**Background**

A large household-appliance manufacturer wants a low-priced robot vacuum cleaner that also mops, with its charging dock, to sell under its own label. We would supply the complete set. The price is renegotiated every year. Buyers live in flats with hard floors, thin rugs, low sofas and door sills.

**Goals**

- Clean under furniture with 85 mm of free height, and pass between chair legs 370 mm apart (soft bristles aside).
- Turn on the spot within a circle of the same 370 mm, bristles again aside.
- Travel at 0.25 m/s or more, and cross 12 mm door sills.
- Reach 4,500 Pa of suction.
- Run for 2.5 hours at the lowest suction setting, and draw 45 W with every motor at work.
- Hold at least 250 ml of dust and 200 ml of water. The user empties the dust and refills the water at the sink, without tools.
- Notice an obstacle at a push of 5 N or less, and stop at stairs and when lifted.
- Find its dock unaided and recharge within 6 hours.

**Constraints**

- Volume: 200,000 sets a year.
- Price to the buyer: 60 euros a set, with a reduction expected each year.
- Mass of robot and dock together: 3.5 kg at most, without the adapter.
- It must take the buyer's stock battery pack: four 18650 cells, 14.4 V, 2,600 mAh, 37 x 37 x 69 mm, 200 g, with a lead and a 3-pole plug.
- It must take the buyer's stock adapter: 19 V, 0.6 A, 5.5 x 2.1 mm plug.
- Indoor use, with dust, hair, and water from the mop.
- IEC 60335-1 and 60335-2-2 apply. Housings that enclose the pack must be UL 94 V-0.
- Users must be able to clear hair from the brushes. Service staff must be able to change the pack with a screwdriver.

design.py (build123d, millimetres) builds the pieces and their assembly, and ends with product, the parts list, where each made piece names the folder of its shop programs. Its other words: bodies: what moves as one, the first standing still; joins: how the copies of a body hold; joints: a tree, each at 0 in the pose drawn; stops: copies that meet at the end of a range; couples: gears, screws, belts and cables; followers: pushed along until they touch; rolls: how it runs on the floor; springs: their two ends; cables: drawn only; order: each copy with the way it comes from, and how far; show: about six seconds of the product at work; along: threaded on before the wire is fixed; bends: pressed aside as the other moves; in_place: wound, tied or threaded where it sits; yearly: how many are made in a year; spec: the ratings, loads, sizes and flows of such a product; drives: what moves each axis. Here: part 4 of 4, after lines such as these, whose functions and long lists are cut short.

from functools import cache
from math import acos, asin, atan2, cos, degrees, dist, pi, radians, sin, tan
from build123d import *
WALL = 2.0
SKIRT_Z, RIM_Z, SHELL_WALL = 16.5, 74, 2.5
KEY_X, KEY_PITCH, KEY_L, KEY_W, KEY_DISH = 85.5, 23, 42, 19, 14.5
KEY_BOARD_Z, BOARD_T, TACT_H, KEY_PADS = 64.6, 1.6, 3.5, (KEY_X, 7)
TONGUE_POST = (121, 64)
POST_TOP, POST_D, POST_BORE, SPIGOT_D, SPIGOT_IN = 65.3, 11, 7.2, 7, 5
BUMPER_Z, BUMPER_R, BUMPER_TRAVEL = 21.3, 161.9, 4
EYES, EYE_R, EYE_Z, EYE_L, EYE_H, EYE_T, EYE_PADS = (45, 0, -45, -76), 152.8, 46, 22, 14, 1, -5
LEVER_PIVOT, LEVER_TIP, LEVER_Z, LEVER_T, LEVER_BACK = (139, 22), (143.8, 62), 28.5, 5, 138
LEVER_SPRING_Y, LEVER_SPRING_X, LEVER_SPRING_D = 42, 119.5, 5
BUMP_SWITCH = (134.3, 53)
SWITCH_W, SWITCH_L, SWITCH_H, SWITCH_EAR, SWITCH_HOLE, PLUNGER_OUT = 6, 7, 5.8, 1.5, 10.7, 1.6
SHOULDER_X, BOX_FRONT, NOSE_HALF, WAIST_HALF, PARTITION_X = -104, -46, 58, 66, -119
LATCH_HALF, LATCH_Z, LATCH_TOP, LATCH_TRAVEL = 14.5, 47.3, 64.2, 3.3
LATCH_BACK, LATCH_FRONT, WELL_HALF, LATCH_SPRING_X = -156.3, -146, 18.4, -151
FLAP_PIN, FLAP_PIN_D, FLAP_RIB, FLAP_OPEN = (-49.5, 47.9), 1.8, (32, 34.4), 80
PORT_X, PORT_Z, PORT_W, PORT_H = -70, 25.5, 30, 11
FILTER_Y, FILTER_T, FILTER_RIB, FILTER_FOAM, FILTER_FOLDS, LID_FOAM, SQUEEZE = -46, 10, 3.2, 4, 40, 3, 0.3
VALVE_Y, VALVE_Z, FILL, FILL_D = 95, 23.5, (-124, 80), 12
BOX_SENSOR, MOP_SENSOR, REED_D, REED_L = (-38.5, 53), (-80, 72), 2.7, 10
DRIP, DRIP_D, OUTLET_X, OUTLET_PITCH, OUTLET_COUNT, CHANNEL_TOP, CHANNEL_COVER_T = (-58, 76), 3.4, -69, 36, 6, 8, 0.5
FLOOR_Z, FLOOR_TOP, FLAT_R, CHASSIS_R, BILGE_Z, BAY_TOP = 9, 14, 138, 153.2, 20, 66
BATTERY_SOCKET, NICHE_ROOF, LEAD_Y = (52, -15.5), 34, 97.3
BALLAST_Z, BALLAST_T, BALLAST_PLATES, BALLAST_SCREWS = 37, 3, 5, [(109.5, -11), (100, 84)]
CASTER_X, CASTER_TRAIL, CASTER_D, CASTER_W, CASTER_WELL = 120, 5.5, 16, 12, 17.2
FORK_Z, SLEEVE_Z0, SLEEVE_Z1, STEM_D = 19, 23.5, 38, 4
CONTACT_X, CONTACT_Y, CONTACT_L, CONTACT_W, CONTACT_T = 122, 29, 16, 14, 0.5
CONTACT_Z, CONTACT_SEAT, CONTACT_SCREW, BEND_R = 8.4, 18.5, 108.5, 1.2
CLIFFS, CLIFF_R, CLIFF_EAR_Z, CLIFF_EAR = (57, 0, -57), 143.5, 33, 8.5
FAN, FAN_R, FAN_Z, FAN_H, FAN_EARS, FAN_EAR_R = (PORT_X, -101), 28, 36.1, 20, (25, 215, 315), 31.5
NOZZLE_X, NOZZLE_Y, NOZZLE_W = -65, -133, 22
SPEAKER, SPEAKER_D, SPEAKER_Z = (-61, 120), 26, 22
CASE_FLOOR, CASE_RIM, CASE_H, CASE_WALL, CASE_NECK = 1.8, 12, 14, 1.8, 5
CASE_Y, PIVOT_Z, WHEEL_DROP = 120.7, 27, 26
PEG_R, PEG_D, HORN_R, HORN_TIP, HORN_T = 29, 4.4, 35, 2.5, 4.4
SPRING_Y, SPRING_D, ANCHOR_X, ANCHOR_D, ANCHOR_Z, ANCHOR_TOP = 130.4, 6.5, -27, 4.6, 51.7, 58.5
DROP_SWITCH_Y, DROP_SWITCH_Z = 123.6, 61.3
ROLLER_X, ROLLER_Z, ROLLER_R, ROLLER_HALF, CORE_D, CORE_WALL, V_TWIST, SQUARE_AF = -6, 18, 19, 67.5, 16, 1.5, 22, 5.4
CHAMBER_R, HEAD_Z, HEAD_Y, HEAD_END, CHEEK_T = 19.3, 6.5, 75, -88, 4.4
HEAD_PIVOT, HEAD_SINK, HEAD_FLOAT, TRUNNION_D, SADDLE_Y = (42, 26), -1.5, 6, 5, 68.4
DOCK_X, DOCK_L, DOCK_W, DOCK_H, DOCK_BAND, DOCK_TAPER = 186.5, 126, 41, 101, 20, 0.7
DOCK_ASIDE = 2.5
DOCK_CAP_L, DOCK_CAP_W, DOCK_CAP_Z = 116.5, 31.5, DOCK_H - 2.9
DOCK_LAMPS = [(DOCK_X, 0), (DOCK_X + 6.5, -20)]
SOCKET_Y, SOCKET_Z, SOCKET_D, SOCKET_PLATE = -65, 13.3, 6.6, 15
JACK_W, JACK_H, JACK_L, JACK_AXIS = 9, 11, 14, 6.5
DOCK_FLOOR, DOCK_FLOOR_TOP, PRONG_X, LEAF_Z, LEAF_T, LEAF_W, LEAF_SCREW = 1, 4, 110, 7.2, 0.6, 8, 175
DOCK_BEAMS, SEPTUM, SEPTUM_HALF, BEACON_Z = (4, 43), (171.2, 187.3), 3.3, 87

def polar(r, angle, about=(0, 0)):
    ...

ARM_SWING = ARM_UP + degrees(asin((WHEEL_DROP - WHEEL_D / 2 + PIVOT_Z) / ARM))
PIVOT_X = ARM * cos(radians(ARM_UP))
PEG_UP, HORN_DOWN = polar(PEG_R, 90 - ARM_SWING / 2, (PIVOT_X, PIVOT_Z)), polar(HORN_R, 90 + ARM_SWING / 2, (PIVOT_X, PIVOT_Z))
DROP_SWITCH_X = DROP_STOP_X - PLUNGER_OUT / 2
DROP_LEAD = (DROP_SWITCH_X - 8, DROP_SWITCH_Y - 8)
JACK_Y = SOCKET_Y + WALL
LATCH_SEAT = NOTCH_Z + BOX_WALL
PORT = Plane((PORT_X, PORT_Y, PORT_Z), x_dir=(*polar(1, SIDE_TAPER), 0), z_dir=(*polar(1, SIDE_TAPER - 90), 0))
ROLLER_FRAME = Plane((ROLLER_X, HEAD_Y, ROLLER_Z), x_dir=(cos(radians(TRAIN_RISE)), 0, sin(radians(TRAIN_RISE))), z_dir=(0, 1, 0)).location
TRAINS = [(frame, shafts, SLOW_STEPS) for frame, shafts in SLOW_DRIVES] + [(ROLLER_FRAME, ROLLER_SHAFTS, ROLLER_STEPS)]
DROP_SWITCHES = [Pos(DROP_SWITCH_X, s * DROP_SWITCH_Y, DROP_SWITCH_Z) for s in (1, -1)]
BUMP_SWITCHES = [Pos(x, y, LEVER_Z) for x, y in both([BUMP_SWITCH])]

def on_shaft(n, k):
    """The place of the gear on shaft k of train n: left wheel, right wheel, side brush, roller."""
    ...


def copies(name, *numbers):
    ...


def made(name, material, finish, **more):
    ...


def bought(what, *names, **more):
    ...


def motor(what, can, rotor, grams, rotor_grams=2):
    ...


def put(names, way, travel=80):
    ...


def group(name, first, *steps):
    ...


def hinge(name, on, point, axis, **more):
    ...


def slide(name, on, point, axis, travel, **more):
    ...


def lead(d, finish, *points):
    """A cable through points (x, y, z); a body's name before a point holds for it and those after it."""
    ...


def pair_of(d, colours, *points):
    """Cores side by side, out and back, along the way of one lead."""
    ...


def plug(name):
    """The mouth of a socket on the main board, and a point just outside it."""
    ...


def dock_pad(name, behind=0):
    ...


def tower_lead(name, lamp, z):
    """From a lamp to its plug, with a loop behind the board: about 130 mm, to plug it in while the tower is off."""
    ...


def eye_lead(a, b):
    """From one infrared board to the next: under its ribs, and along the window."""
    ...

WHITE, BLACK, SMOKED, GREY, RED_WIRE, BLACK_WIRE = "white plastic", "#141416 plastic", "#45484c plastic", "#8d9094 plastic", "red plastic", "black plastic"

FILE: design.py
POWER, SIGNAL, SENSOR, EYE_CORES = ("red", "black"), ("yellow", "black"), ("white", "black"), ("orange", "black")
UP, DOWN, FRONT, BACK, LEFT, RIGHT = (0, 0, 1), (0, 0, -1), (1, 0, 0), (-1, 0, 0), (0, 1, 0), (0, -1, 0)
BLOWER = "brushless blower motor 14.4 V 30 W 36000 rpm 4500 Pa, with driver and tachometer"
HANDS = [("left", 1, 1), ("right", 2, -1)]
DRIVES = [("left", "left arm", "left wheel"), ("right", "right arm", "right wheel"), ("side", "frame", "side brush"), ("roller", "brush head", "roller")]
ROTORS = ["Wheel rotor-1", "Wheel rotor-2", "Side rotor-1", "Roller rotor-1"]
MIDDLE_GEARS = [*copies("Second gear", 1, 2, 3), "Idler gear-1"]
LAST_GEARS = [*copies("Output gear", 1, 2, 3), "Roller gear-1"]
CASES = ["Left wheel arm-1", "Right wheel arm-1", "Side gear case-1", "Roller gear case-1"]
LIDS = [*copies("Wheel arm lid", 1, 2), "Side gear lid-1", "Roller gear lid-1"]
BOX_MAGNETS, PLATE_MAGNETS, CHASSIS_MAGNETS = copies("Magnet", 1, 2, 10), copies("Magnet", 3, 4, 5, 6, 7), copies("Magnet", 8, 9)
DOCK_COPIES = ["Dock floor-1", "Dock base-1", "Dock tower-1", "Dock cap-1", "Dock board-1", "Dock socket-1", "Dock beacon-1", "Dock lamp-1",
               *copies("Dock screw", 1, 2), *copies("Dock contact", 1, 2), *copies("Contact screw", 1, 2), *copies("Dock foot", 1, 2, 3, 4)]


def pins(n):
    return copies("Gear pin", 2 * n + 1, 2 * n + 2)


def motor_screw_copies(n):
    return copies("Motor screw", 2 * n + 1, 2 * n + 2)


def shaft_point(n, k):
    return tuple((on_shaft(n, k) * Pos(0, 0, CASE_H / 2)).position)


def gear_bodies(name):
    return f"{name} second gear", f"{name} first gear", f"{name} rotor"


def wheel_module(hand, n, s):
    out, back, cover = (0, s, 0), (0, -s, 0), f"{hand.capitalize()} wheel cover-1"
    return [group(f"{hand} wheel", f"Wheel hub-{n}", {"put": [f"Tyre-{n}"], "in_place": "poured"}),
            group(f"{hand} lid", LIDS[n - 1], put(f"Lid bush-{n}", back, 20)),
            group(f"{hand} drive", CASES[n - 1], put(f"Neck bush-{n}", back, 30), put(pins(n - 1), out, 30), put([f"Wheel motor-{n}", ROTORS[n - 1]], back, 60), put(motor_screw_copies(n - 1), out, 30),
                  put(f"First gear-{n}", out, 30), put(f"Output gear-{n}", out, 40), put(f"Second gear-{n}", out, 30), put(f"@{hand} lid", out, 30),
                  put(copies("Arm lid screw", 3 * n - 2, 3 * n - 1, 3 * n), out, 30), put(f"@{hand} wheel", back, 60), put(f"Hub screw-{n}", back, 40)),
            group(f"{hand} cover", cover, put([f"Switch-{n + 2}", f"Switch plunger-{n + 2}"], DOWN, 50), put(f"Switch screw-{n + 2}", DOWN, 50)),
            put(f"@{hand} drive", UP), put(f"@{hand} cover", UP), put(copies("Cover screw", 3 * n - 2, 3 * n - 1, 3 * n), UP, 60),
            put(f"Wheel spring-{n}", UP, 30), put(f"Anchor washer-{n}", UP, 30), put(f"Anchor screw-{n}", UP, 30)]


product = {
    "name": "Robot vacuum and mop with charging dock",
    "yearly": 200000,
    "pieces": dict([
        made("Chassis", "PC-ABS V0", BLACK), made("Bottom cover", "PC-ABS V0", BLACK), made("Upper shell", "ABS", WHITE), made("Top plate", "ABS", WHITE), made("Keys", "silicone", WHITE),
        made("Battery hatch", "PC-ABS V0", BLACK), made("Battery pad", "foam", "black foam"), made("Ballast plate", "galvanised steel DX51D", "zinc steel"),
        made("Bumper", "ABS", WHITE), made("Bumper window", "PC", BLACK), made("Bumper strip", "ABS", BLACK), made("Bumper lever", "acetal (POM)", GREY), made("Sensor hood", "ABS", BLACK),
        made("Left wheel arm", "ABS", BLACK), made("Right wheel arm", "ABS", BLACK), made("Wheel arm lid", "ABS", BLACK), made("Left wheel cover", "ABS", BLACK), made("Right wheel cover", "ABS", BLACK),
        made("First gear", "acetal (POM)", WHITE), made("Second gear", "PA6", "#e9e2c8 plastic"), made("Output gear", "acetal (POM)", WHITE), made("Idler gear", "PA6", "#e9e2c8 plastic"), made("Roller gear", "acetal (POM)", WHITE),
        made("Wheel hub", "ABS", GREY), made("Tyre", "TPE", "black rubber"),
        made("Brush housing", "ABS", BLACK), made("Roller gear case", "ABS", BLACK), made("Roller gear lid", "ABS", BLACK), made("Roller core", "ABS", GREY), made("Roller blades", "TPE", "#d8542a plastic"),
        made("Roller cap", "ABS", GREY), made("Roller bearing", "acetal (POM)", GREY), made("Brush guard", "ABS", GREY), made("Guard lip", "rubber NR", "black rubber"),
        made("Side gear case", "ABS", BLACK), made("Side gear lid", "ABS", BLACK), made("Side brush", "PA6", BLACK),
        made("Caster fork", "acetal (POM)", BLACK), made("Caster roller", "PA6", WHITE), made("Caster stem", "cold-heading steel C10C", "zinc steel"),
        made("Fan duct", "ABS", BLACK), made("Exhaust duct", "ABS", BLACK), made("Throat gasket", "TPE", "black rubber"), made("Port gasket", "foam", "black foam"), made("Fan gasket", "foam", "black foam"),
        made("Inlet frame", "ABS", BLACK), made("Bellows", "TPE", "black rubber"), made("Lid seal", "foam", "black foam"), made("Filter seal", "foam", "black foam"),
        made("Box tub", "PC", SMOKED), made("Box top", "PC", SMOKED), made("Dust lid", "PC", SMOKED), made("Inlet flap", "ABS", GREY), made("Fill plug", "silicone", GREY), made("Latch", "acetal (POM)", "#55585c plastic"),
        made("Drip seal", "silicone", GREY), made("Mop plate", "ABS", GREY), made("Channel cover", "ABS", GREY), made("Mop pad", "felt", "grey felt"),
        made("Wheel spring", "spring steel", "steel"), made("Bumper spring", "spring steel", "steel"), made("Latch spring", "stainless steel 304", "stainless steel"),
        made("Charge plate", "steel DC01", "nickel"), made("Dock contact", "phosphor bronze", "nickel", flexible=True),
        made("Main board", "FR4", "green plastic"), made("Key board", "FR4", "green plastic"), made("Infrared board", "FR4", "green plastic"), made("Dock board", "FR4", "green plastic"),
        made("Dock floor", "ABS", BLACK), made("Dock base", "ABS", "#1d1d1f plastic"), made("Dock tower", "PC", "#0b0b0c plastic"), made("Dock cap", "PC", "#38393b plastic"),
        *bought("TAPPING 2.9x9.5", "Shell screw", "Hub screw", "Cover screw", "Pivot screw", "Blower screw", "Dock screw"), *bought("TAPPING 2.9x6.5", "Board screw"), *bought("TAPPING 2.9x25", "Ballast screw"),
        *bought("TAPPING 2.2x6.5", "Key board screw", "Bottom screw", "Hatch screw", "Terminal screw", "Sensor screw", "Lever screw", "Switch screw", "Arm lid screw", "Anchor screw", "Duct screw", "Pump screw", "Contact screw"),
        *bought("TAPPING 2.2x19", "Roller case screw", "Side case screw"), *bought("ISO7045 M2.5x5", "Motor screw"),  # the motor screws carry a thread-locking patch
        *bought("ISO7089 M2.5", "Anchor washer", "Lever washer"), *bought("large washer ISO 7093 M3", "Pivot washer", material="steel", finish="zinc steel", grams=0.35),
        *bought("sintered bronze bush 8 x 10 x 4", "Neck bush", material="sintered bronze", finish="bronze", grams=0.75),
        *bought("sintered bronze bush 6 x 8 x 3", "Lid bush", material="sintered bronze", finish="bronze", grams=0.45),
        *bought("ISO2338 2x14", "Gear pin"), *bought("DIN6799 3.2", "Caster clip"), *bought("FOOT 8x1", "Dock foot"), *bought("MAGNET 6x3", "Magnet"),
        *bought("pin 2 x 18, knurled at one end", "Caster axle", material="stainless steel 304", finish="stainless steel", grams=0.45),
        *bought("pin 3 x 20, knurled at one end", "Roller pin", material="stainless steel 304", finish="stainless steel", grams=1.1),
        *bought("Micro-Fit 3.0 panel connector, 3 poles, 8.5 A", "Battery socket", material="PA6", finish=BLACK, grams=1.2),
        *bought("Micro-Fit 3.0 cable connector, 3 poles, 8.5 A", "Battery plug", material="PA6", finish=BLACK, grams=0.8),
        # The three sizes of motor are ordered with one face: a 2 mm shaft, a 7.4 mm pilot, and two M2.5 holes 17 mm apart.
        *motor("brushed DC motor 370, 12 V 3 W 4700 rpm, with pinion and Hall encoder", "Wheel motor", "Wheel rotor", 56, 3),
        *motor("brushed DC motor 385, 14.4 V 10 W 10500 rpm, with pinion", "Roller motor", "Roller rotor", 84),
        *motor("flat brushed DC motor 32 x 17, 12 V 1.5 W 9000 rpm, with pinion", "Side motor", "Side rotor", 44, 1.5),
        *bought(BLOWER, "Blower", material="PBT-GF30", finish=BLACK, grams=125),
        *bought(BLOWER, "Impeller", material="PBT-GF30", finish=GREY, grams=25),
        *bought("micro diaphragm pump 12 V 1 W", "Pump", material="PP", finish=GREY, grams=24),
        *bought("lithium-ion pack, four 18650 cells, 14.4 V 2600 mAh, with protection board, fuse and thermistor", "Battery", material="PVC", finish="#2f6fb8 plastic", grams=200),
        *bought("detector microswitch 30 V 0.1 A", "Switch", material="PA6", finish=BLACK, grams=0.6), *bought("detector microswitch 30 V 0.1 A", "Switch plunger", material="acetal (POM)", finish="red plastic", grams=0.05),
        *bought("tact switch 6 x 6 x 3.5", "Key switch", material="PA6", finish=BLACK, grams=0.2), *bought("infrared cliff sensor module 3.3 V", "Cliff sensor", material="PC", finish=BLACK, grams=2.5),
        *bought("reed sensor 2.7 x 10, normally open, 30 V 0.1 A", "Reed sensor", material="PBT-GF30", finish=BLACK, grams=0.3),
        *bought("speaker 26 mm 8 ohm 1 W", "Speaker", material="steel", finish="zinc steel", grams=8),
        *bought("pleated HEPA filter with nylon mesh, in an ABS frame", "Filter", material="ABS", finish=WHITE, grams=14), *bought("silicone check valve, push-in, 6 mm", "Tank valve", material="silicone", finish=GREY, grams=0.4),
        *bought("nylon bristle strip", "Bristle strip", material="PA6", finish=BLACK, grams=2, flexible=True), *bought("nylon bristle tuft", "Tuft", material="PA6", finish="#4a4a4a plastic", grams=0.7, flexible=True),
        *bought("DC socket 5.5 x 2.1, 24 V 2 A", "Dock socket", material="PA6", finish=BLACK, grams=1.5), *bought("LED 3", "Dock lamp", finish="green plastic"), *bought("LED 3", "Dock beacon", finish="#26262e plastic"),  # the beacon is infrared
    ]),
    "bodies": {
        "frame": ["Chassis-1"],
        **{f"{hand} arm": [CASES[n - 1], f"Wheel arm lid-{n}", f"Wheel motor-{n}", f"Neck bush-{n}", f"Lid bush-{n}", *pins(n - 1), *motor_screw_copies(n - 1), *copies("Arm lid screw", 3 * n - 2, 3 * n - 1, 3 * n)] for hand, n, _ in HANDS},
        **{f"{hand} wheel": [f"Output gear-{n}", f"Wheel hub-{n}", f"Tyre-{n}", f"Hub screw-{n}"] for hand, n, _ in HANDS},
        **{body: [copy] for n, (name, _, _) in enumerate(DRIVES) for body, copy in zip(gear_bodies(name), (MIDDLE_GEARS[n], f"First gear-{n + 1}", ROTORS[n]))},
        "brush head": ["Brush housing-1", "Roller gear case-1", "Roller gear lid-1", "Roller motor-1", "Roller bearing-1", "Brush guard-1", "Guard lip-1",
                       "Neck bush-4", "Lid bush-4", *pins(3), *motor_screw_copies(3), *copies("Roller case screw", 1, 2)],
        "roller": ["Roller gear-1", "Roller core-1", "Roller blades-1", "Roller pin-1", *copies("Roller cap", 1, 2), *copies("Bristle strip", 1, 2)],
        "side brush": ["Output gear-3", "Side brush-1", "Hub screw-3", *copies("Tuft", 1, 2)],
        "fan": ["Impeller-1"],
        "caster": ["Caster fork-1", "Caster stem-1", "Caster clip-1", "Caster axle-1"],
        "caster roller": ["Caster roller-1"],
        "bumper": ["Bumper-1", "Bumper window-1", "Bumper strip-1", *copies("Infrared board", 1, 2, 3, 4), *copies("Sensor hood", 1, 2, 3, 4)],
        **{f"{hand} lever": [f"Bumper lever-{n}"] for hand, n, _ in HANDS},
        **{f"{hand} bump switch": [f"Switch plunger-{n}"] for hand, n, _ in HANDS},
        **{f"{hand} drop switch": [f"Switch plunger-{n + 2}"] for hand, n, _ in HANDS},
        "box": ["Box tub-1", "Box top-1", "Dust lid-1", "Filter-1", "Fill plug-1", "Tank valve-1", "Latch spring-1", "Lid seal-1", "Filter seal-1",
                "Mop plate-1", "Channel cover-1", "Mop pad-1", *BOX_MAGNETS, *PLATE_MAGNETS],
        "flap": ["Inlet flap-1"],
        "latch": ["Latch-1"],
        "dock": DOCK_COPIES,
    },
    "joins": [
        ["Top plate-1", "Upper shell-1", "glue"], *[[key, "Key board-1", "solder"] for key in copies("Key switch", 1, 2)], ["Speaker-1", "Chassis-1", "glue"],
        ["Bumper window-1", "Bumper-1", "glue"], ["Bumper strip-1", "Bumper-1", "weld"], *[[eye, "Bumper window-1", "glue"] for eye in copies("Infrared board", 1, 2, 3, 4)],
        *[[f"Sensor hood-{n}", f"Infrared board-{n}", "glue"] for n in (1, 2, 3, 4)], *[[reed, "Chassis-1", "glue"] for reed in copies("Reed sensor", 1, 2)],
        *[[part, half, "press"] for halves, bush in ((CASES, "Neck bush"), (LIDS, "Lid bush")) for n, half in enumerate(halves) for part in (*pins(n), f"{bush}-{n + 1}")],
        *[[f"Tyre-{n}", f"Wheel hub-{n}", "overmould"] for n in (1, 2)],
        ["Roller blades-1", "Roller core-1", "overmould"], *[[f"Roller cap-{n}", "Roller core-1", "glue"] for n in (1, 2)], ["Roller pin-1", "Roller cap-2", "press"],
        *[[f"Bristle strip-{n}", "Roller blades-1", "glue"] for n in (1, 2)], ["Brush guard-1", "Brush housing-1", "snap"], ["Guard lip-1", "Brush guard-1", "glue"],
        ["Throat gasket-1", "Inlet frame-1", "glue"], ["Bellows-1", "Inlet frame-1", "glue"],
        ["Battery socket-1", "Chassis-1", "snap"], ["Battery plug-1", "Battery socket-1", "snap"], ["Battery pad-1", "Battery-1", "glue"],
        *[[f"Tuft-{n}", "Side brush-1", "glue"] for n in (1, 2)], ["Caster stem-1", "Caster fork-1", "press"], ["Caster axle-1", "Caster fork-1", "press"], ["Caster clip-1", "Caster stem-1", "snap"],
        ["Port gasket-1", "Fan duct-1", "glue"], ["Fan gasket-1", "Fan duct-1", "glue"], ["Exhaust duct-1", "Blower-1", "glue"],
        ["Box top-1", "Box tub-1", "weld"], ["Fill plug-1", "Box top-1", "press"], ["Tank valve-1", "Box tub-1", "press"], ["Filter seal-1", "Filter-1", "glue"], ["Lid seal-1", "Dust lid-1", "glue"],
        ["Dust lid-1", "Box top-1", "rests"],  # its seal grips the ledge as well, and suction draws it down
        *[[magnet, seat, "glue"] for seat, held in (("Box tub-1", BOX_MAGNETS), ("Mop plate-1", PLATE_MAGNETS), ("Chassis-1", CHASSIS_MAGNETS)) for magnet in held],
        *[[f"Magnet-{n + 2}", f"Magnet-{n}", "magnet"] for n in (1, 2)],  # the plate's front pair holds on the chassis's magnets, and slides off them with the box
        ["Channel cover-1", "Mop plate-1", "weld"], ["Drip seal-1", "Chassis-1", "press"],
        ["Mop pad-1", "Mop plate-1", "glue"],  # hook-and-loop tape: the pad peels off for washing
        ["Dock cap-1", "Dock tower-1", "glue"], ["Dock board-1", "Dock floor-1", "glue"], ["Dock beacon-1", "Dock tower-1", "glue"], ["Dock lamp-1", "Dock tower-1", "glue"],
        *[[foot, "Dock floor-1", "glue"] for foot in copies("Dock foot", 1, 2, 3, 4)],
    ],
    "joints": [
        *[hinge(f"{hand} arm", "frame", (PIVOT_X, s * CASE_Y, PIVOT_Z), RIGHT, range=[0, ARM_SWING], lifted=True) for hand, _, s in HANDS],
        hinge("brush head", "frame", (HEAD_PIVOT[0], 0, HEAD_PIVOT[1]), LEFT, range=[HEAD_SINK, HEAD_FLOAT], holds_by="load", lifted=True),  # it rides on the floor
        *[hinge(body, on, shaft_point(n, k), UP if name == "side" else LEFT) for n, (name, on, last) in enumerate(DRIVES) for k, body in enumerate((last, *gear_bodies(name)))],
        hinge("fan", "frame", (*FAN, FAN_Z + FAN_H), UP),
        hinge("caster", "frame", (CASTER_X, 0, SLEEVE_Z0 + 7), UP), hinge("caster roller", "caster", (CASTER_X - CASTER_TRAIL, 0, CASTER_D / 2), LEFT),
        slide("bumper", "frame", (TONGUE_POST[0], 0, POST_TOP + 1), BACK, BUMPER_TRAVEL),  # it also yaws on its two spigots, so a glancing hit trips one switch only
        *[hinge(f"{hand} lever", "frame", (LEVER_PIVOT[0], s * LEVER_PIVOT[1], LEVER_Z), (0, 0, s), range=[0, 6.5]) for hand, _, s in HANDS],
        *[slide(f"{hand} {kind} switch", "frame", places[n - 1].position, BACK, 1.4) for kind, places in (("bump", BUMP_SWITCHES), ("drop", DROP_SWITCHES)) for hand, n, _ in HANDS],
        slide("box", "frame", (PORT_X, 0, SKIRT_Z), BACK, 120, comes_out=True, after={"latch": LATCH_TRAVEL}),
        hinge("flap", "box", (FLAP_PIN[0], 0, FLAP_PIN[1]), LEFT, range=[0, FLAP_OPEN], holds_by="load"),
        slide("latch", "box", (LATCH_SPRING_X, 0, LATCH_Z + 8), DOWN, LATCH_TRAVEL),
        slide("dock", "frame", (DOCK_X, DOCK_ASIDE, 0), FRONT, 260, loose=True),
    ],
    "stops": [
        *[{"joint": f"{hand} arm", "at": angle, "between": [CASES[n - 1], f"{hand.capitalize()} wheel cover-1"]} for hand, n, _ in HANDS for angle in (0, ARM_SWING)],
        *[{"joint": "brush head", "at": angle, "between": ["Brush housing-1", stop]} for angle, stop in ((HEAD_SINK, "Chassis-1"), (HEAD_FLOAT, "Upper shell-1"))],
        *[{"joint": "bumper", "at": x, "between": ["Bumper-1", "Upper shell-1"]} for x in (0, BUMPER_TRAVEL)],
        {"joint": "box", "at": 0, "between": ["Box tub-1", "Chassis-1"]}, {"joint": "flap", "at": 0, "between": ["Inlet flap-1", "Box tub-1"]},
        {"joint": "latch", "at": 0, "between": ["Latch-1", "Box top-1"]}, {"joint": "latch", "at": LATCH_TRAVEL, "between": ["Latch-1", "Box tub-1"]},
    ],
    "couples": [{"follows": follower, "drive": driver, "ratio": -a[0] / b[0], "between": [gear, mate]}
                for n, (name, _, last) in enumerate(DRIVES)
                for driver, follower, mate, gear, (a, b) in zip((last, *gear_bodies(name)), gear_bodies(name), (LAST_GEARS[n], MIDDLE_GEARS[n], f"First gear-{n + 1}"),
                                                                (MIDDLE_GEARS[n], f"First gear-{n + 1}", ROTORS[n]), TRAINS[n][2])],
    "followers": [follower for hand, n, _ in HANDS for follower in (
        {"joint": f"{hand} lever", "between": [f"Bumper lever-{n}", "Bumper-1"], "toward": -1},
        {"joint": f"{hand} bump switch", "between": [f"Switch plunger-{n}", f"Bumper lever-{n}"], "toward": -1},
        {"joint": f"{hand} drop switch", "between": [f"Switch plunger-{n + 2}", CASES[n - 1]], "toward": -1})],
    "bends": [*[[tuft, "Tyre-2"] for tuft in copies("Tuft", 1, 2)],  # the bristles' tips flick past the right tyre
              ["Bellows-1", "Brush housing-1"], ["Throat gasket-1", "Box tub-1"]],
    "springs": [
        *[{"copy": f"Wheel spring-{n}", "from": ["frame", [ANCHOR_X + ANCHOR_D / 2, s * SPRING_Y, PEG_UP[1]]], "to": [f"{hand} arm", [PEG_UP[0] - PEG_D / 2, s * SPRING_Y, PEG_UP[1]]]} for hand, n, s in HANDS],
        *[{"copy": f"Bumper spring-{n}", "from": ["frame", [LEVER_SPRING_X, s * LEVER_SPRING_Y, LEVER_Z]], "to": [f"{hand} lever", [LEVER_BACK, s * LEVER_SPRING_Y, LEVER_Z]]} for hand, n, s in HANDS],
        {"copy": "Latch spring-1", "from": ["box", [LATCH_SPRING_X, 0, LATCH_SEAT]], "to": ["latch", [LATCH_SPRING_X, 0, LATCH_Z]]},
    ],
    "rolls": {"along": [1, 0, 0], "wheels": [["left wheel", "Tyre-1"], ["right wheel", "Tyre-2"], ["caster roller", "Caster roller-1"]]},
    # Wheels: 3.6 mN m rated and 12 at stall, 56 to 1, 75 % through three stages. Side brush: 1.2 and 3 mN m. Roller: 7 and 25 mN m, 8.7 to 1.
    "drives": [
        *[{"joint": f"{hand} wheel", "by": [f"Wheel motor-{n}", ROTORS[n - 1]], "rated": 0.15, "peak": 0.5, "speed": 500} for hand, n, _ in HANDS],
        {"joint": "side brush", "by": ["Side motor-1", "Side rotor-1"], "rated": 0.05, "peak": 0.12, "speed": 960},
        {"joint": "roller", "by": ["Roller motor-1", "Roller rotor-1"], "rated": 0.045, "peak": 0.16, "speed": 7200},
        {"joint": "fan", "by": ["Blower-1", "Impeller-1"], "rated": 0.005, "peak": 0.0075, "speed": 216000},
    ],
    # Rails: pack 14.4 V through an 8 A fuse and a main switch, which the power key turns on and the controller holds; off, the robot draws under 0.05 mA.
    # 5 V 1 A from the step-down converter, fed by the pack or the dock; 3.3 V 0.5 A from its regulator.
    # 19 V 0.6 A from the dock, only while it senses the robot, to a charger of 0.59 A and 16.8 V that needs no controller and revives a flat pack.
    # Wheel motors, under 1 A at stall: one H-bridge each; the six-core lead carries the Hall encoder too.
    # Roller 2.3 A and side brush 0.35 A at stall, each with a shunt that shows a jam, and pump 0.1 A: low-side switches with diodes.
    # Blower 2.1 A, 3.1 at most: on the pack's rail, with speed and tachometer cores. Pack, blower and roller have 8.5 A plugs. Speaker: audio amplifier.
    # Drop, bump and key switches, cliff sensors, infrared boards and the reed sensors of box and mop: controller inputs.
    # There is no emergency stop: the power key, a dropped wheel or a cliff halts the bridges.
    "cables": [
        *pair_of(1.8, POWER, *plug("battery"), (47, -14.5, 55), (49, -15, 49), (*BATTERY_SOCKET, NICHE_ROOF + 9.3)),
        # the pack's lead is long enough to plug in before the pack goes into its pocket
        *pair_of(1.8, POWER, (*BATTERY_SOCKET, NICHE_ROOF - 15.5), (50.3, -15.5, 14.3), (45, -15.5, 13), (39.5, -17, 17.5), (38.8, -20.5, 24), (43.5, -24.5, 29), (53, -25.3, 27), (61.5, -25.3, 21)),

        *[core for hand, n, s in HANDS for core in (
            *pair_of(1.6, ("red", "blue"), *plug(f"{hand} wheel"), (65, s * 68, 53), (64, s * 72, 41), (61.5, s * 75, 31), f"{hand} arm", (60.8, s * 80.5, 26.6), (60.8, s * 84.2, 26)),
            *pair_of(1, SIGNAL, *plug(f"{hand} drop"), (70, s * 76, 64), (50, s * 98, 68.1), (34, s * 110, 68.1), (DROP_LEAD[0], s * DROP_LEAD[1], 66.4), (DROP_SWITCH_X - 5.5, s * (DROP_SWITCH_Y - 3), 62)),
            *pair_of(1.4, SENSOR, *plug(f"{hand} cliff"), (96, s * 84, 58), (89, s * 105, 56), (80.5, s * 117.5, 46), (*polar(CLIFF_R, s * CLIFFS[0]), CLIFF_EAR_Z + 1.5)),
            *pair_of(1, SIGNAL, *plug(f"{hand} bump"), (135, s * 38, 52), (133, s * 51, 40), (BUMP_SWITCH[0] - 3.5, s * BUMP_SWITCH[1], LEVER_Z + SWITCH_H / 2)))],
        *pair_of(1.4, SENSOR, *plug("front cliff"), (139, 5, 54), (CLIFF_R, 1, 43), (CLIFF_R, 0, CLIFF_EAR_Z + 1.5)),
        lead(1.4, RED_WIRE, *plug("charge"), (135.5, 21, 52), (135, 23, 40), (128, 26, 33), (115, CONTACT_Y, 28), (CONTACT_SCREW + 3.5, CONTACT_Y, CONTACT_SEAT + CONTACT_T)),
        lead(1.4, BLACK_WIRE, *plug("charge"), (135, 15, 52), (135, -2, 44), (134, -16, 37), (126, -25, 32), (115, -CONTACT_Y, 28), (CONTACT_SCREW + 3.5, -CONTACT_Y, CONTACT_SEAT + CONTACT_T)),
        *pair_of(1.4, POWER, *plug("roller"), (44, 18, 58), "brush head", (38, 25, 57), (37, 35, 56.6)),
        *pair_of(1.2, POWER, *plug("side brush"), (89, -67, 60), (96, -71, 58), (103, -66, 56.5), (105.3, -56, 53)),
        *pair_of(1.8, POWER, *plug("fan"), (40, -52, 60), (28, -82, 60), (12, -LEAD_Y, 57), (0, -LEAD_Y, 56), (-15, -LEAD_Y, 56), (-38, -98, 59), (FAN[0] + 18, FAN[1], FAN_Z + FAN_H + 3)),
        *pair_of(0.8, POWER, *plug("pump"), (79, 78, 58), (52, 95, 54), (0, LEAD_Y, 52), (-34, 96, 44), (-52, VALVE_Y, 27), (SHOULDER_X + 40, VALVE_Y, VALVE_Z)),
        *pair_of(1, SENSOR, *plug("speaker"), (85, 80, 60), (54, 97, 58), (0, LEAD_Y, 57), (-38, 98, 53), (-55, 111, 43), (*SPEAKER, SPEAKER_Z + 7)),
        *pair_of(1, SIGNAL, *plug("bay"), (104, 72, 60), (84, 89, 60), (54, 97, 60), (0, LEAD_Y, 59.5), (-28, 95, 55), (-38, 76, 44), (-38.5, 56, 35), (*BOX_SENSOR, FLOOR_TOP + REED_L + 3), (*BOX_SENSOR, FLOOR_TOP + REED_L)),
        *pair_of(1, SIGNAL, *plug("bay"), (103, 70, 58), (83, 87, 57), (54, 96, 56), (0, LEAD_Y, 54.5), (-36, 93, 48), (-60, 85, 37), (-77, 75, 35), (*MOP_SENSOR, FLOOR_TOP + REED_L + 3), (*MOP_SENSOR, FLOOR_TOP + REED_L)),
        # the keys' lead has a loop over the brush housing: 250 mm, so that the upper shell can stand beside the robot
        *pair_of(1.3, SENSOR, *plug("keys"), (47, 35, 62), (36, 28, 63), (10, 26, 62), (-18, 20, 61), (-26, 0, 60), (-18, -18, 61), (10, -20, 62), (32, -9, 63), (39, 9, 64), (52, 18, 65.5), (72, 19, 66.3), (KEY_X - 1, 14, 67.2), (*KEY_PADS, KEY_BOARD_Z + BOARD_T + 0.9)),
        *pair_of(1.6, EYE_CORES, *plug("infrared"), (138, -17, 56), (142, -12, 48), "bumper", (147, -4, EYE_Z + EYE_PADS + 1), (EYE_R, 0, EYE_Z + EYE_PADS)),
        *[core for a, b in zip(EYES, EYES[1:]) for core in pair_of(1.2, EYE_CORES, "bumper", *eye_lead(a, b))],
        # water tube, 2 x 4, from the pump to the drip nozzle
        lead(4, "clear", (SHOULDER_X + 14, VALVE_Y, VALVE_Z + 13), (SHOULDER_X + 14, VALVE_Y, 39), (-84, 91.5, 52), (-72, 84, 55), (-60, 77, 44), (*DRIP, 28), (*DRIP, FLOOR_TOP + 6)),
        *pair_of(1.4, POWER[::-1], "dock", *[(x, y + DOCK_ASIDE, z) for x, y, z in ((DOCK_X, JACK_Y + JACK_L - 2.5, SOCKET_Z + 7.5), (DOCK_X + 1.5, -52, 27), (197, -46, 31), (200, -24, 27), (198, -7, 25), dock_pad("socket", BOARD_T))]),
        *[lead(1.4, colour, "dock", *[(x, s * y + DOCK_ASIDE, z) for x, y, z in ((LEAF_SCREW + 5, CONTACT_Y, LEAF_Z + LEAF_T), (LEAF_SCREW + 5, 27, 13), (183, 17, 22), dock_pad("plus"))]) for colour, s in ((RED_WIRE, 1), (BLACK_WIRE, -1))],
        *pair_of(1, POWER, "dock", *tower_lead("beacon", DOCK_LAMPS[0], BEACON_Z - 5)), *pair_of(1, POWER, "dock", *tower_lead("lamp", DOCK_LAMPS[1], DOCK_CAP_Z - WALL - 5)),
    ],
    "order": [
        {"put": ["Chassis-1"]},
        put(copies("Charge plate", 1, 2), UP, 60), put(copies("Terminal screw", 1, 2), UP, 60), put(copies("Cliff sensor", 1, 2, 3), UP, 60), put(copies("Sensor screw", 1, 2, 3), UP, 60), put("Speaker-1", UP, 60),
        put("Battery socket-1", UP, 40), put(copies("Reed sensor", 1, 2), UP, 60), put(CHASSIS_MAGNETS, DOWN, 20), put("Drip seal-1", DOWN, 20),
        group("caster", "Caster fork-1", put("Caster stem-1", DOWN, 40), put("Caster roller-1", DOWN, 30), put("Caster axle-1", LEFT, 30)), put("@caster", DOWN, 50),
        {"put": ["Caster clip-1"], "path": [[-8, 0, 0], [0, 0, 40]]},
        *[step for hand in HANDS for step in wheel_module(*hand)],
        group("roller lid", "Roller gear lid-1", put("Lid bush-4", RIGHT, 20)),
        group("roller drive", "Roller gear case-1", put("Neck bush-4", RIGHT, 20), put(pins(3), LEFT, 30), put(["Roller motor-1", "Roller rotor-1"], RIGHT, 30), put(motor_screw_copies(3), LEFT, 30), put("First gear-4", LEFT, 30),
              put("Roller gear-1", LEFT, 40), put("Idler gear-1", LEFT, 30), put("@roller lid", LEFT, 30)),
        group("inlet", "Inlet frame-1", put("Throat gasket-1", BACK, 20), put("Bellows-1", FRONT, 20)),
        group("brush head", "Brush housing-1", put("@roller drive", LEFT, 60), put(copies("Roller case screw", 1, 2), LEFT, 40), put("@inlet", BACK, 20)),
        put("@brush head", UP), put(copies("Pivot washer", 1, 2), UP, 50), put(copies("Pivot screw", 1, 2), UP, 50),
        group("side motor", "Side gear lid-1", put("Lid bush-3", DOWN, 20), put(["Side motor-1", "Side rotor-1"], UP, 30), put(motor_screw_copies(2), DOWN, 20)),
        group("side drive", "Side gear case-1", put("Neck bush-3", DOWN, 20), put(pins(2), UP, 30), put("First gear-3", UP, 30), put("Output gear-3", UP, 40), put("Second gear-3", UP, 30), put("@side motor", UP, 30)),
        put("@side drive", UP), put(copies("Side case screw", 1, 2, 3), UP, 60),
        group("duct", "Fan duct-1", put("Port gasket-1", -PORT.z_dir, 20), put("Fan gasket-1", UP, 20)), put("@duct", UP, 60), put(copies("Duct screw", 1, 2), UP, 60),
        group("fan", ["Blower-1", "Impeller-1"], put("Exhaust duct-1", RIGHT, 30)), put("@fan", UP, 50), put(copies("Blower screw", 1, 2, 3), UP, 50),
        put("Pump-1", UP, 60), put(copies("Pump screw", 1, 2), UP, 60),
        *[put([f"Switch-{n}", f"Switch plunger-{n}"], UP, 50) for n in (1, 2)], put(copies("Switch screw", 1, 2), UP, 50),
        put(copies("Bumper spring", 1, 2), UP, 50), put(copies("Bumper lever", 1, 2), UP, 50), put(copies("Lever washer", 1, 2), UP, 50), put(copies("Lever screw", 1, 2), UP, 50),
        *[put(f"Ballast plate-{k + 1}", UP, 40) for k in range(BALLAST_PLATES)], put(copies("Ballast screw", 1, 2), UP, 40),
        put("Main board-1", UP, 30), put(copies("Board screw", 1, 2, 3, 4), UP, 30),
        *[group(f"eye {n}", f"Infrared board-{n}", put(f"Sensor hood-{n}", (*polar(1, angle), 0), 15)) for n, angle in enumerate(EYES, 1)],
        group("window", "Bumper window-1", *[put(f"@eye {n}", (*polar(-1, angle), 0), 15) for n, angle in enumerate(EYES, 1)]),
        group("bumper", "Bumper-1", put("Bumper strip-1", DOWN, 30), put("@window", FRONT, 170)), put("@bumper", FRONT, 200),
        group("filter", "Filter-1", put("Filter seal-1", RIGHT, 20)), group("dust lid", "Dust lid-1", put("Lid seal-1", DOWN, 20)),
        group("box", "Box tub-1", put("Latch spring-1", UP, 40), put("Latch-1", UP, 40), put("Inlet flap-1", UP, 40), put("Box top-1", UP, 40), put("Tank valve-1", FRONT, 20), put(BOX_MAGNETS, DOWN, 20),
              {"put": ["@filter"], "path": [[0, FILTER_T + 1, 0], [0, 0, 60]]}, put("@dust lid", UP, 20), put("Fill plug-1", UP, 20)),
        put("@box", BACK, 130),
        group("key board", "Key board-1", put(copies("Key switch", 1, 2), UP, 20)),
        group("top", "Upper shell-1", put("@key board", DOWN, 60), put(copies("Key board screw", 1, 2), DOWN, 60), put("Keys-1", UP, 20), put("Top plate-1", UP, 20)),
        {"put": ["@top"], "path": [[0, 0, 7.6], [-15.5, 0, 0], [0, 0, 70]]}, put(copies("Shell screw", *range(1, 8)), DOWN, 80),
        put("Bottom cover-1", DOWN, 30), put(copies("Bottom screw", *range(1, 7)), DOWN, 30),
        group("mop", "Mop plate-1", put("Channel cover-1", UP, 20), put(PLATE_MAGNETS, UP, 20), put("Mop pad-1", DOWN, 20)), put("@mop", DOWN, 30),
        group("pack", "Battery-1", put("Battery pad-1", UP, 20)), put("Battery plug-1", DOWN, 40), put("@pack", DOWN, 60), put("Battery hatch-1", DOWN, 30), put(copies("Hatch screw", 1, 2), DOWN, 30),
        group("roller", "Roller core-1", {"put": ["Roller blades-1"], "in_place": "poured"}, *[put(f"Bristle strip-{n}", Plane(ROLLER_FRAME).x_dir * s, 30) for n, s in ((1, 1), (2, -1))],
              put("Roller cap-1", LEFT, 30), put("Roller cap-2", RIGHT, 30), put("Roller pin-1", RIGHT, 30), put("Roller bearing-1", RIGHT, 30)),
        {"put": ["@roller"], "path": [[0, -7.5, 0], [0, 0, -50]]},
        group("guard", "Brush guard-1", put("Guard lip-1", DOWN, 20)), put("@guard", DOWN, 40),
        group("side brush", "Side brush-1", put(copies("Tuft", 1, 2), DOWN, 20)), put("@side brush", DOWN, 30), put("Hub screw-3", DOWN, 30),
        group("dock tower", "Dock tower-1", put(["Dock beacon-1", "Dock lamp-1"], DOWN, 100), put("Dock cap-1", UP, 20)),
        group("dock", "Dock floor-1", put(copies("Dock contact", 1, 2), UP, 100), put(copies("Contact screw", 1, 2), UP, 100), put("Dock board-1", UP, 100), put("Dock socket-1", UP, 100), put("Dock base-1", UP, 100), put("@dock tower", UP, 100),
              put(copies("Dock screw", 1, 2), DOWN, 110), put(copies("Dock foot", 1, 2, 3, 4), DOWN, 10)),
        put("@dock", FRONT, 100),
    ],
    "show": [
        {"move": {"roll": -260, "dock": 260}, "seconds": 1.5},
        {"move": {"roll": -60, "dock": 60, "side brush": 900, "roller": 3600, "fan": 7200, "flap": 60, "brush head": 2}, "seconds": 2.5, "steady": True},
        {"move": {"bumper": BUMPER_TRAVEL}, "seconds": 0.4}, {"move": {"bumper": 0}, "seconds": 0.4},
        {"move": {"latch": LATCH_TRAVEL, "flap": 0}, "seconds": 0.3}, {"move": {"box": 100}, "seconds": 1},
    ],
    # 45 W is with every motor at work; the 37 Wh pack lasts 2.5 hours at the lowest suction, about 15 W. The dock's 19 V adapter is left out.
    "spec": {"grams": 2870, "volts": 14.4, "watts": 45, "run_hours": 2.5,
             "flows": [{"of": "air", "in": [ROLLER_X - 14, 0, HEAD_Z + 1], "out": [NOZZLE_X, NOZZLE_Y - 3, FAN_Z + FAN_H / 2], "open": {"flap": 60}}]},
}
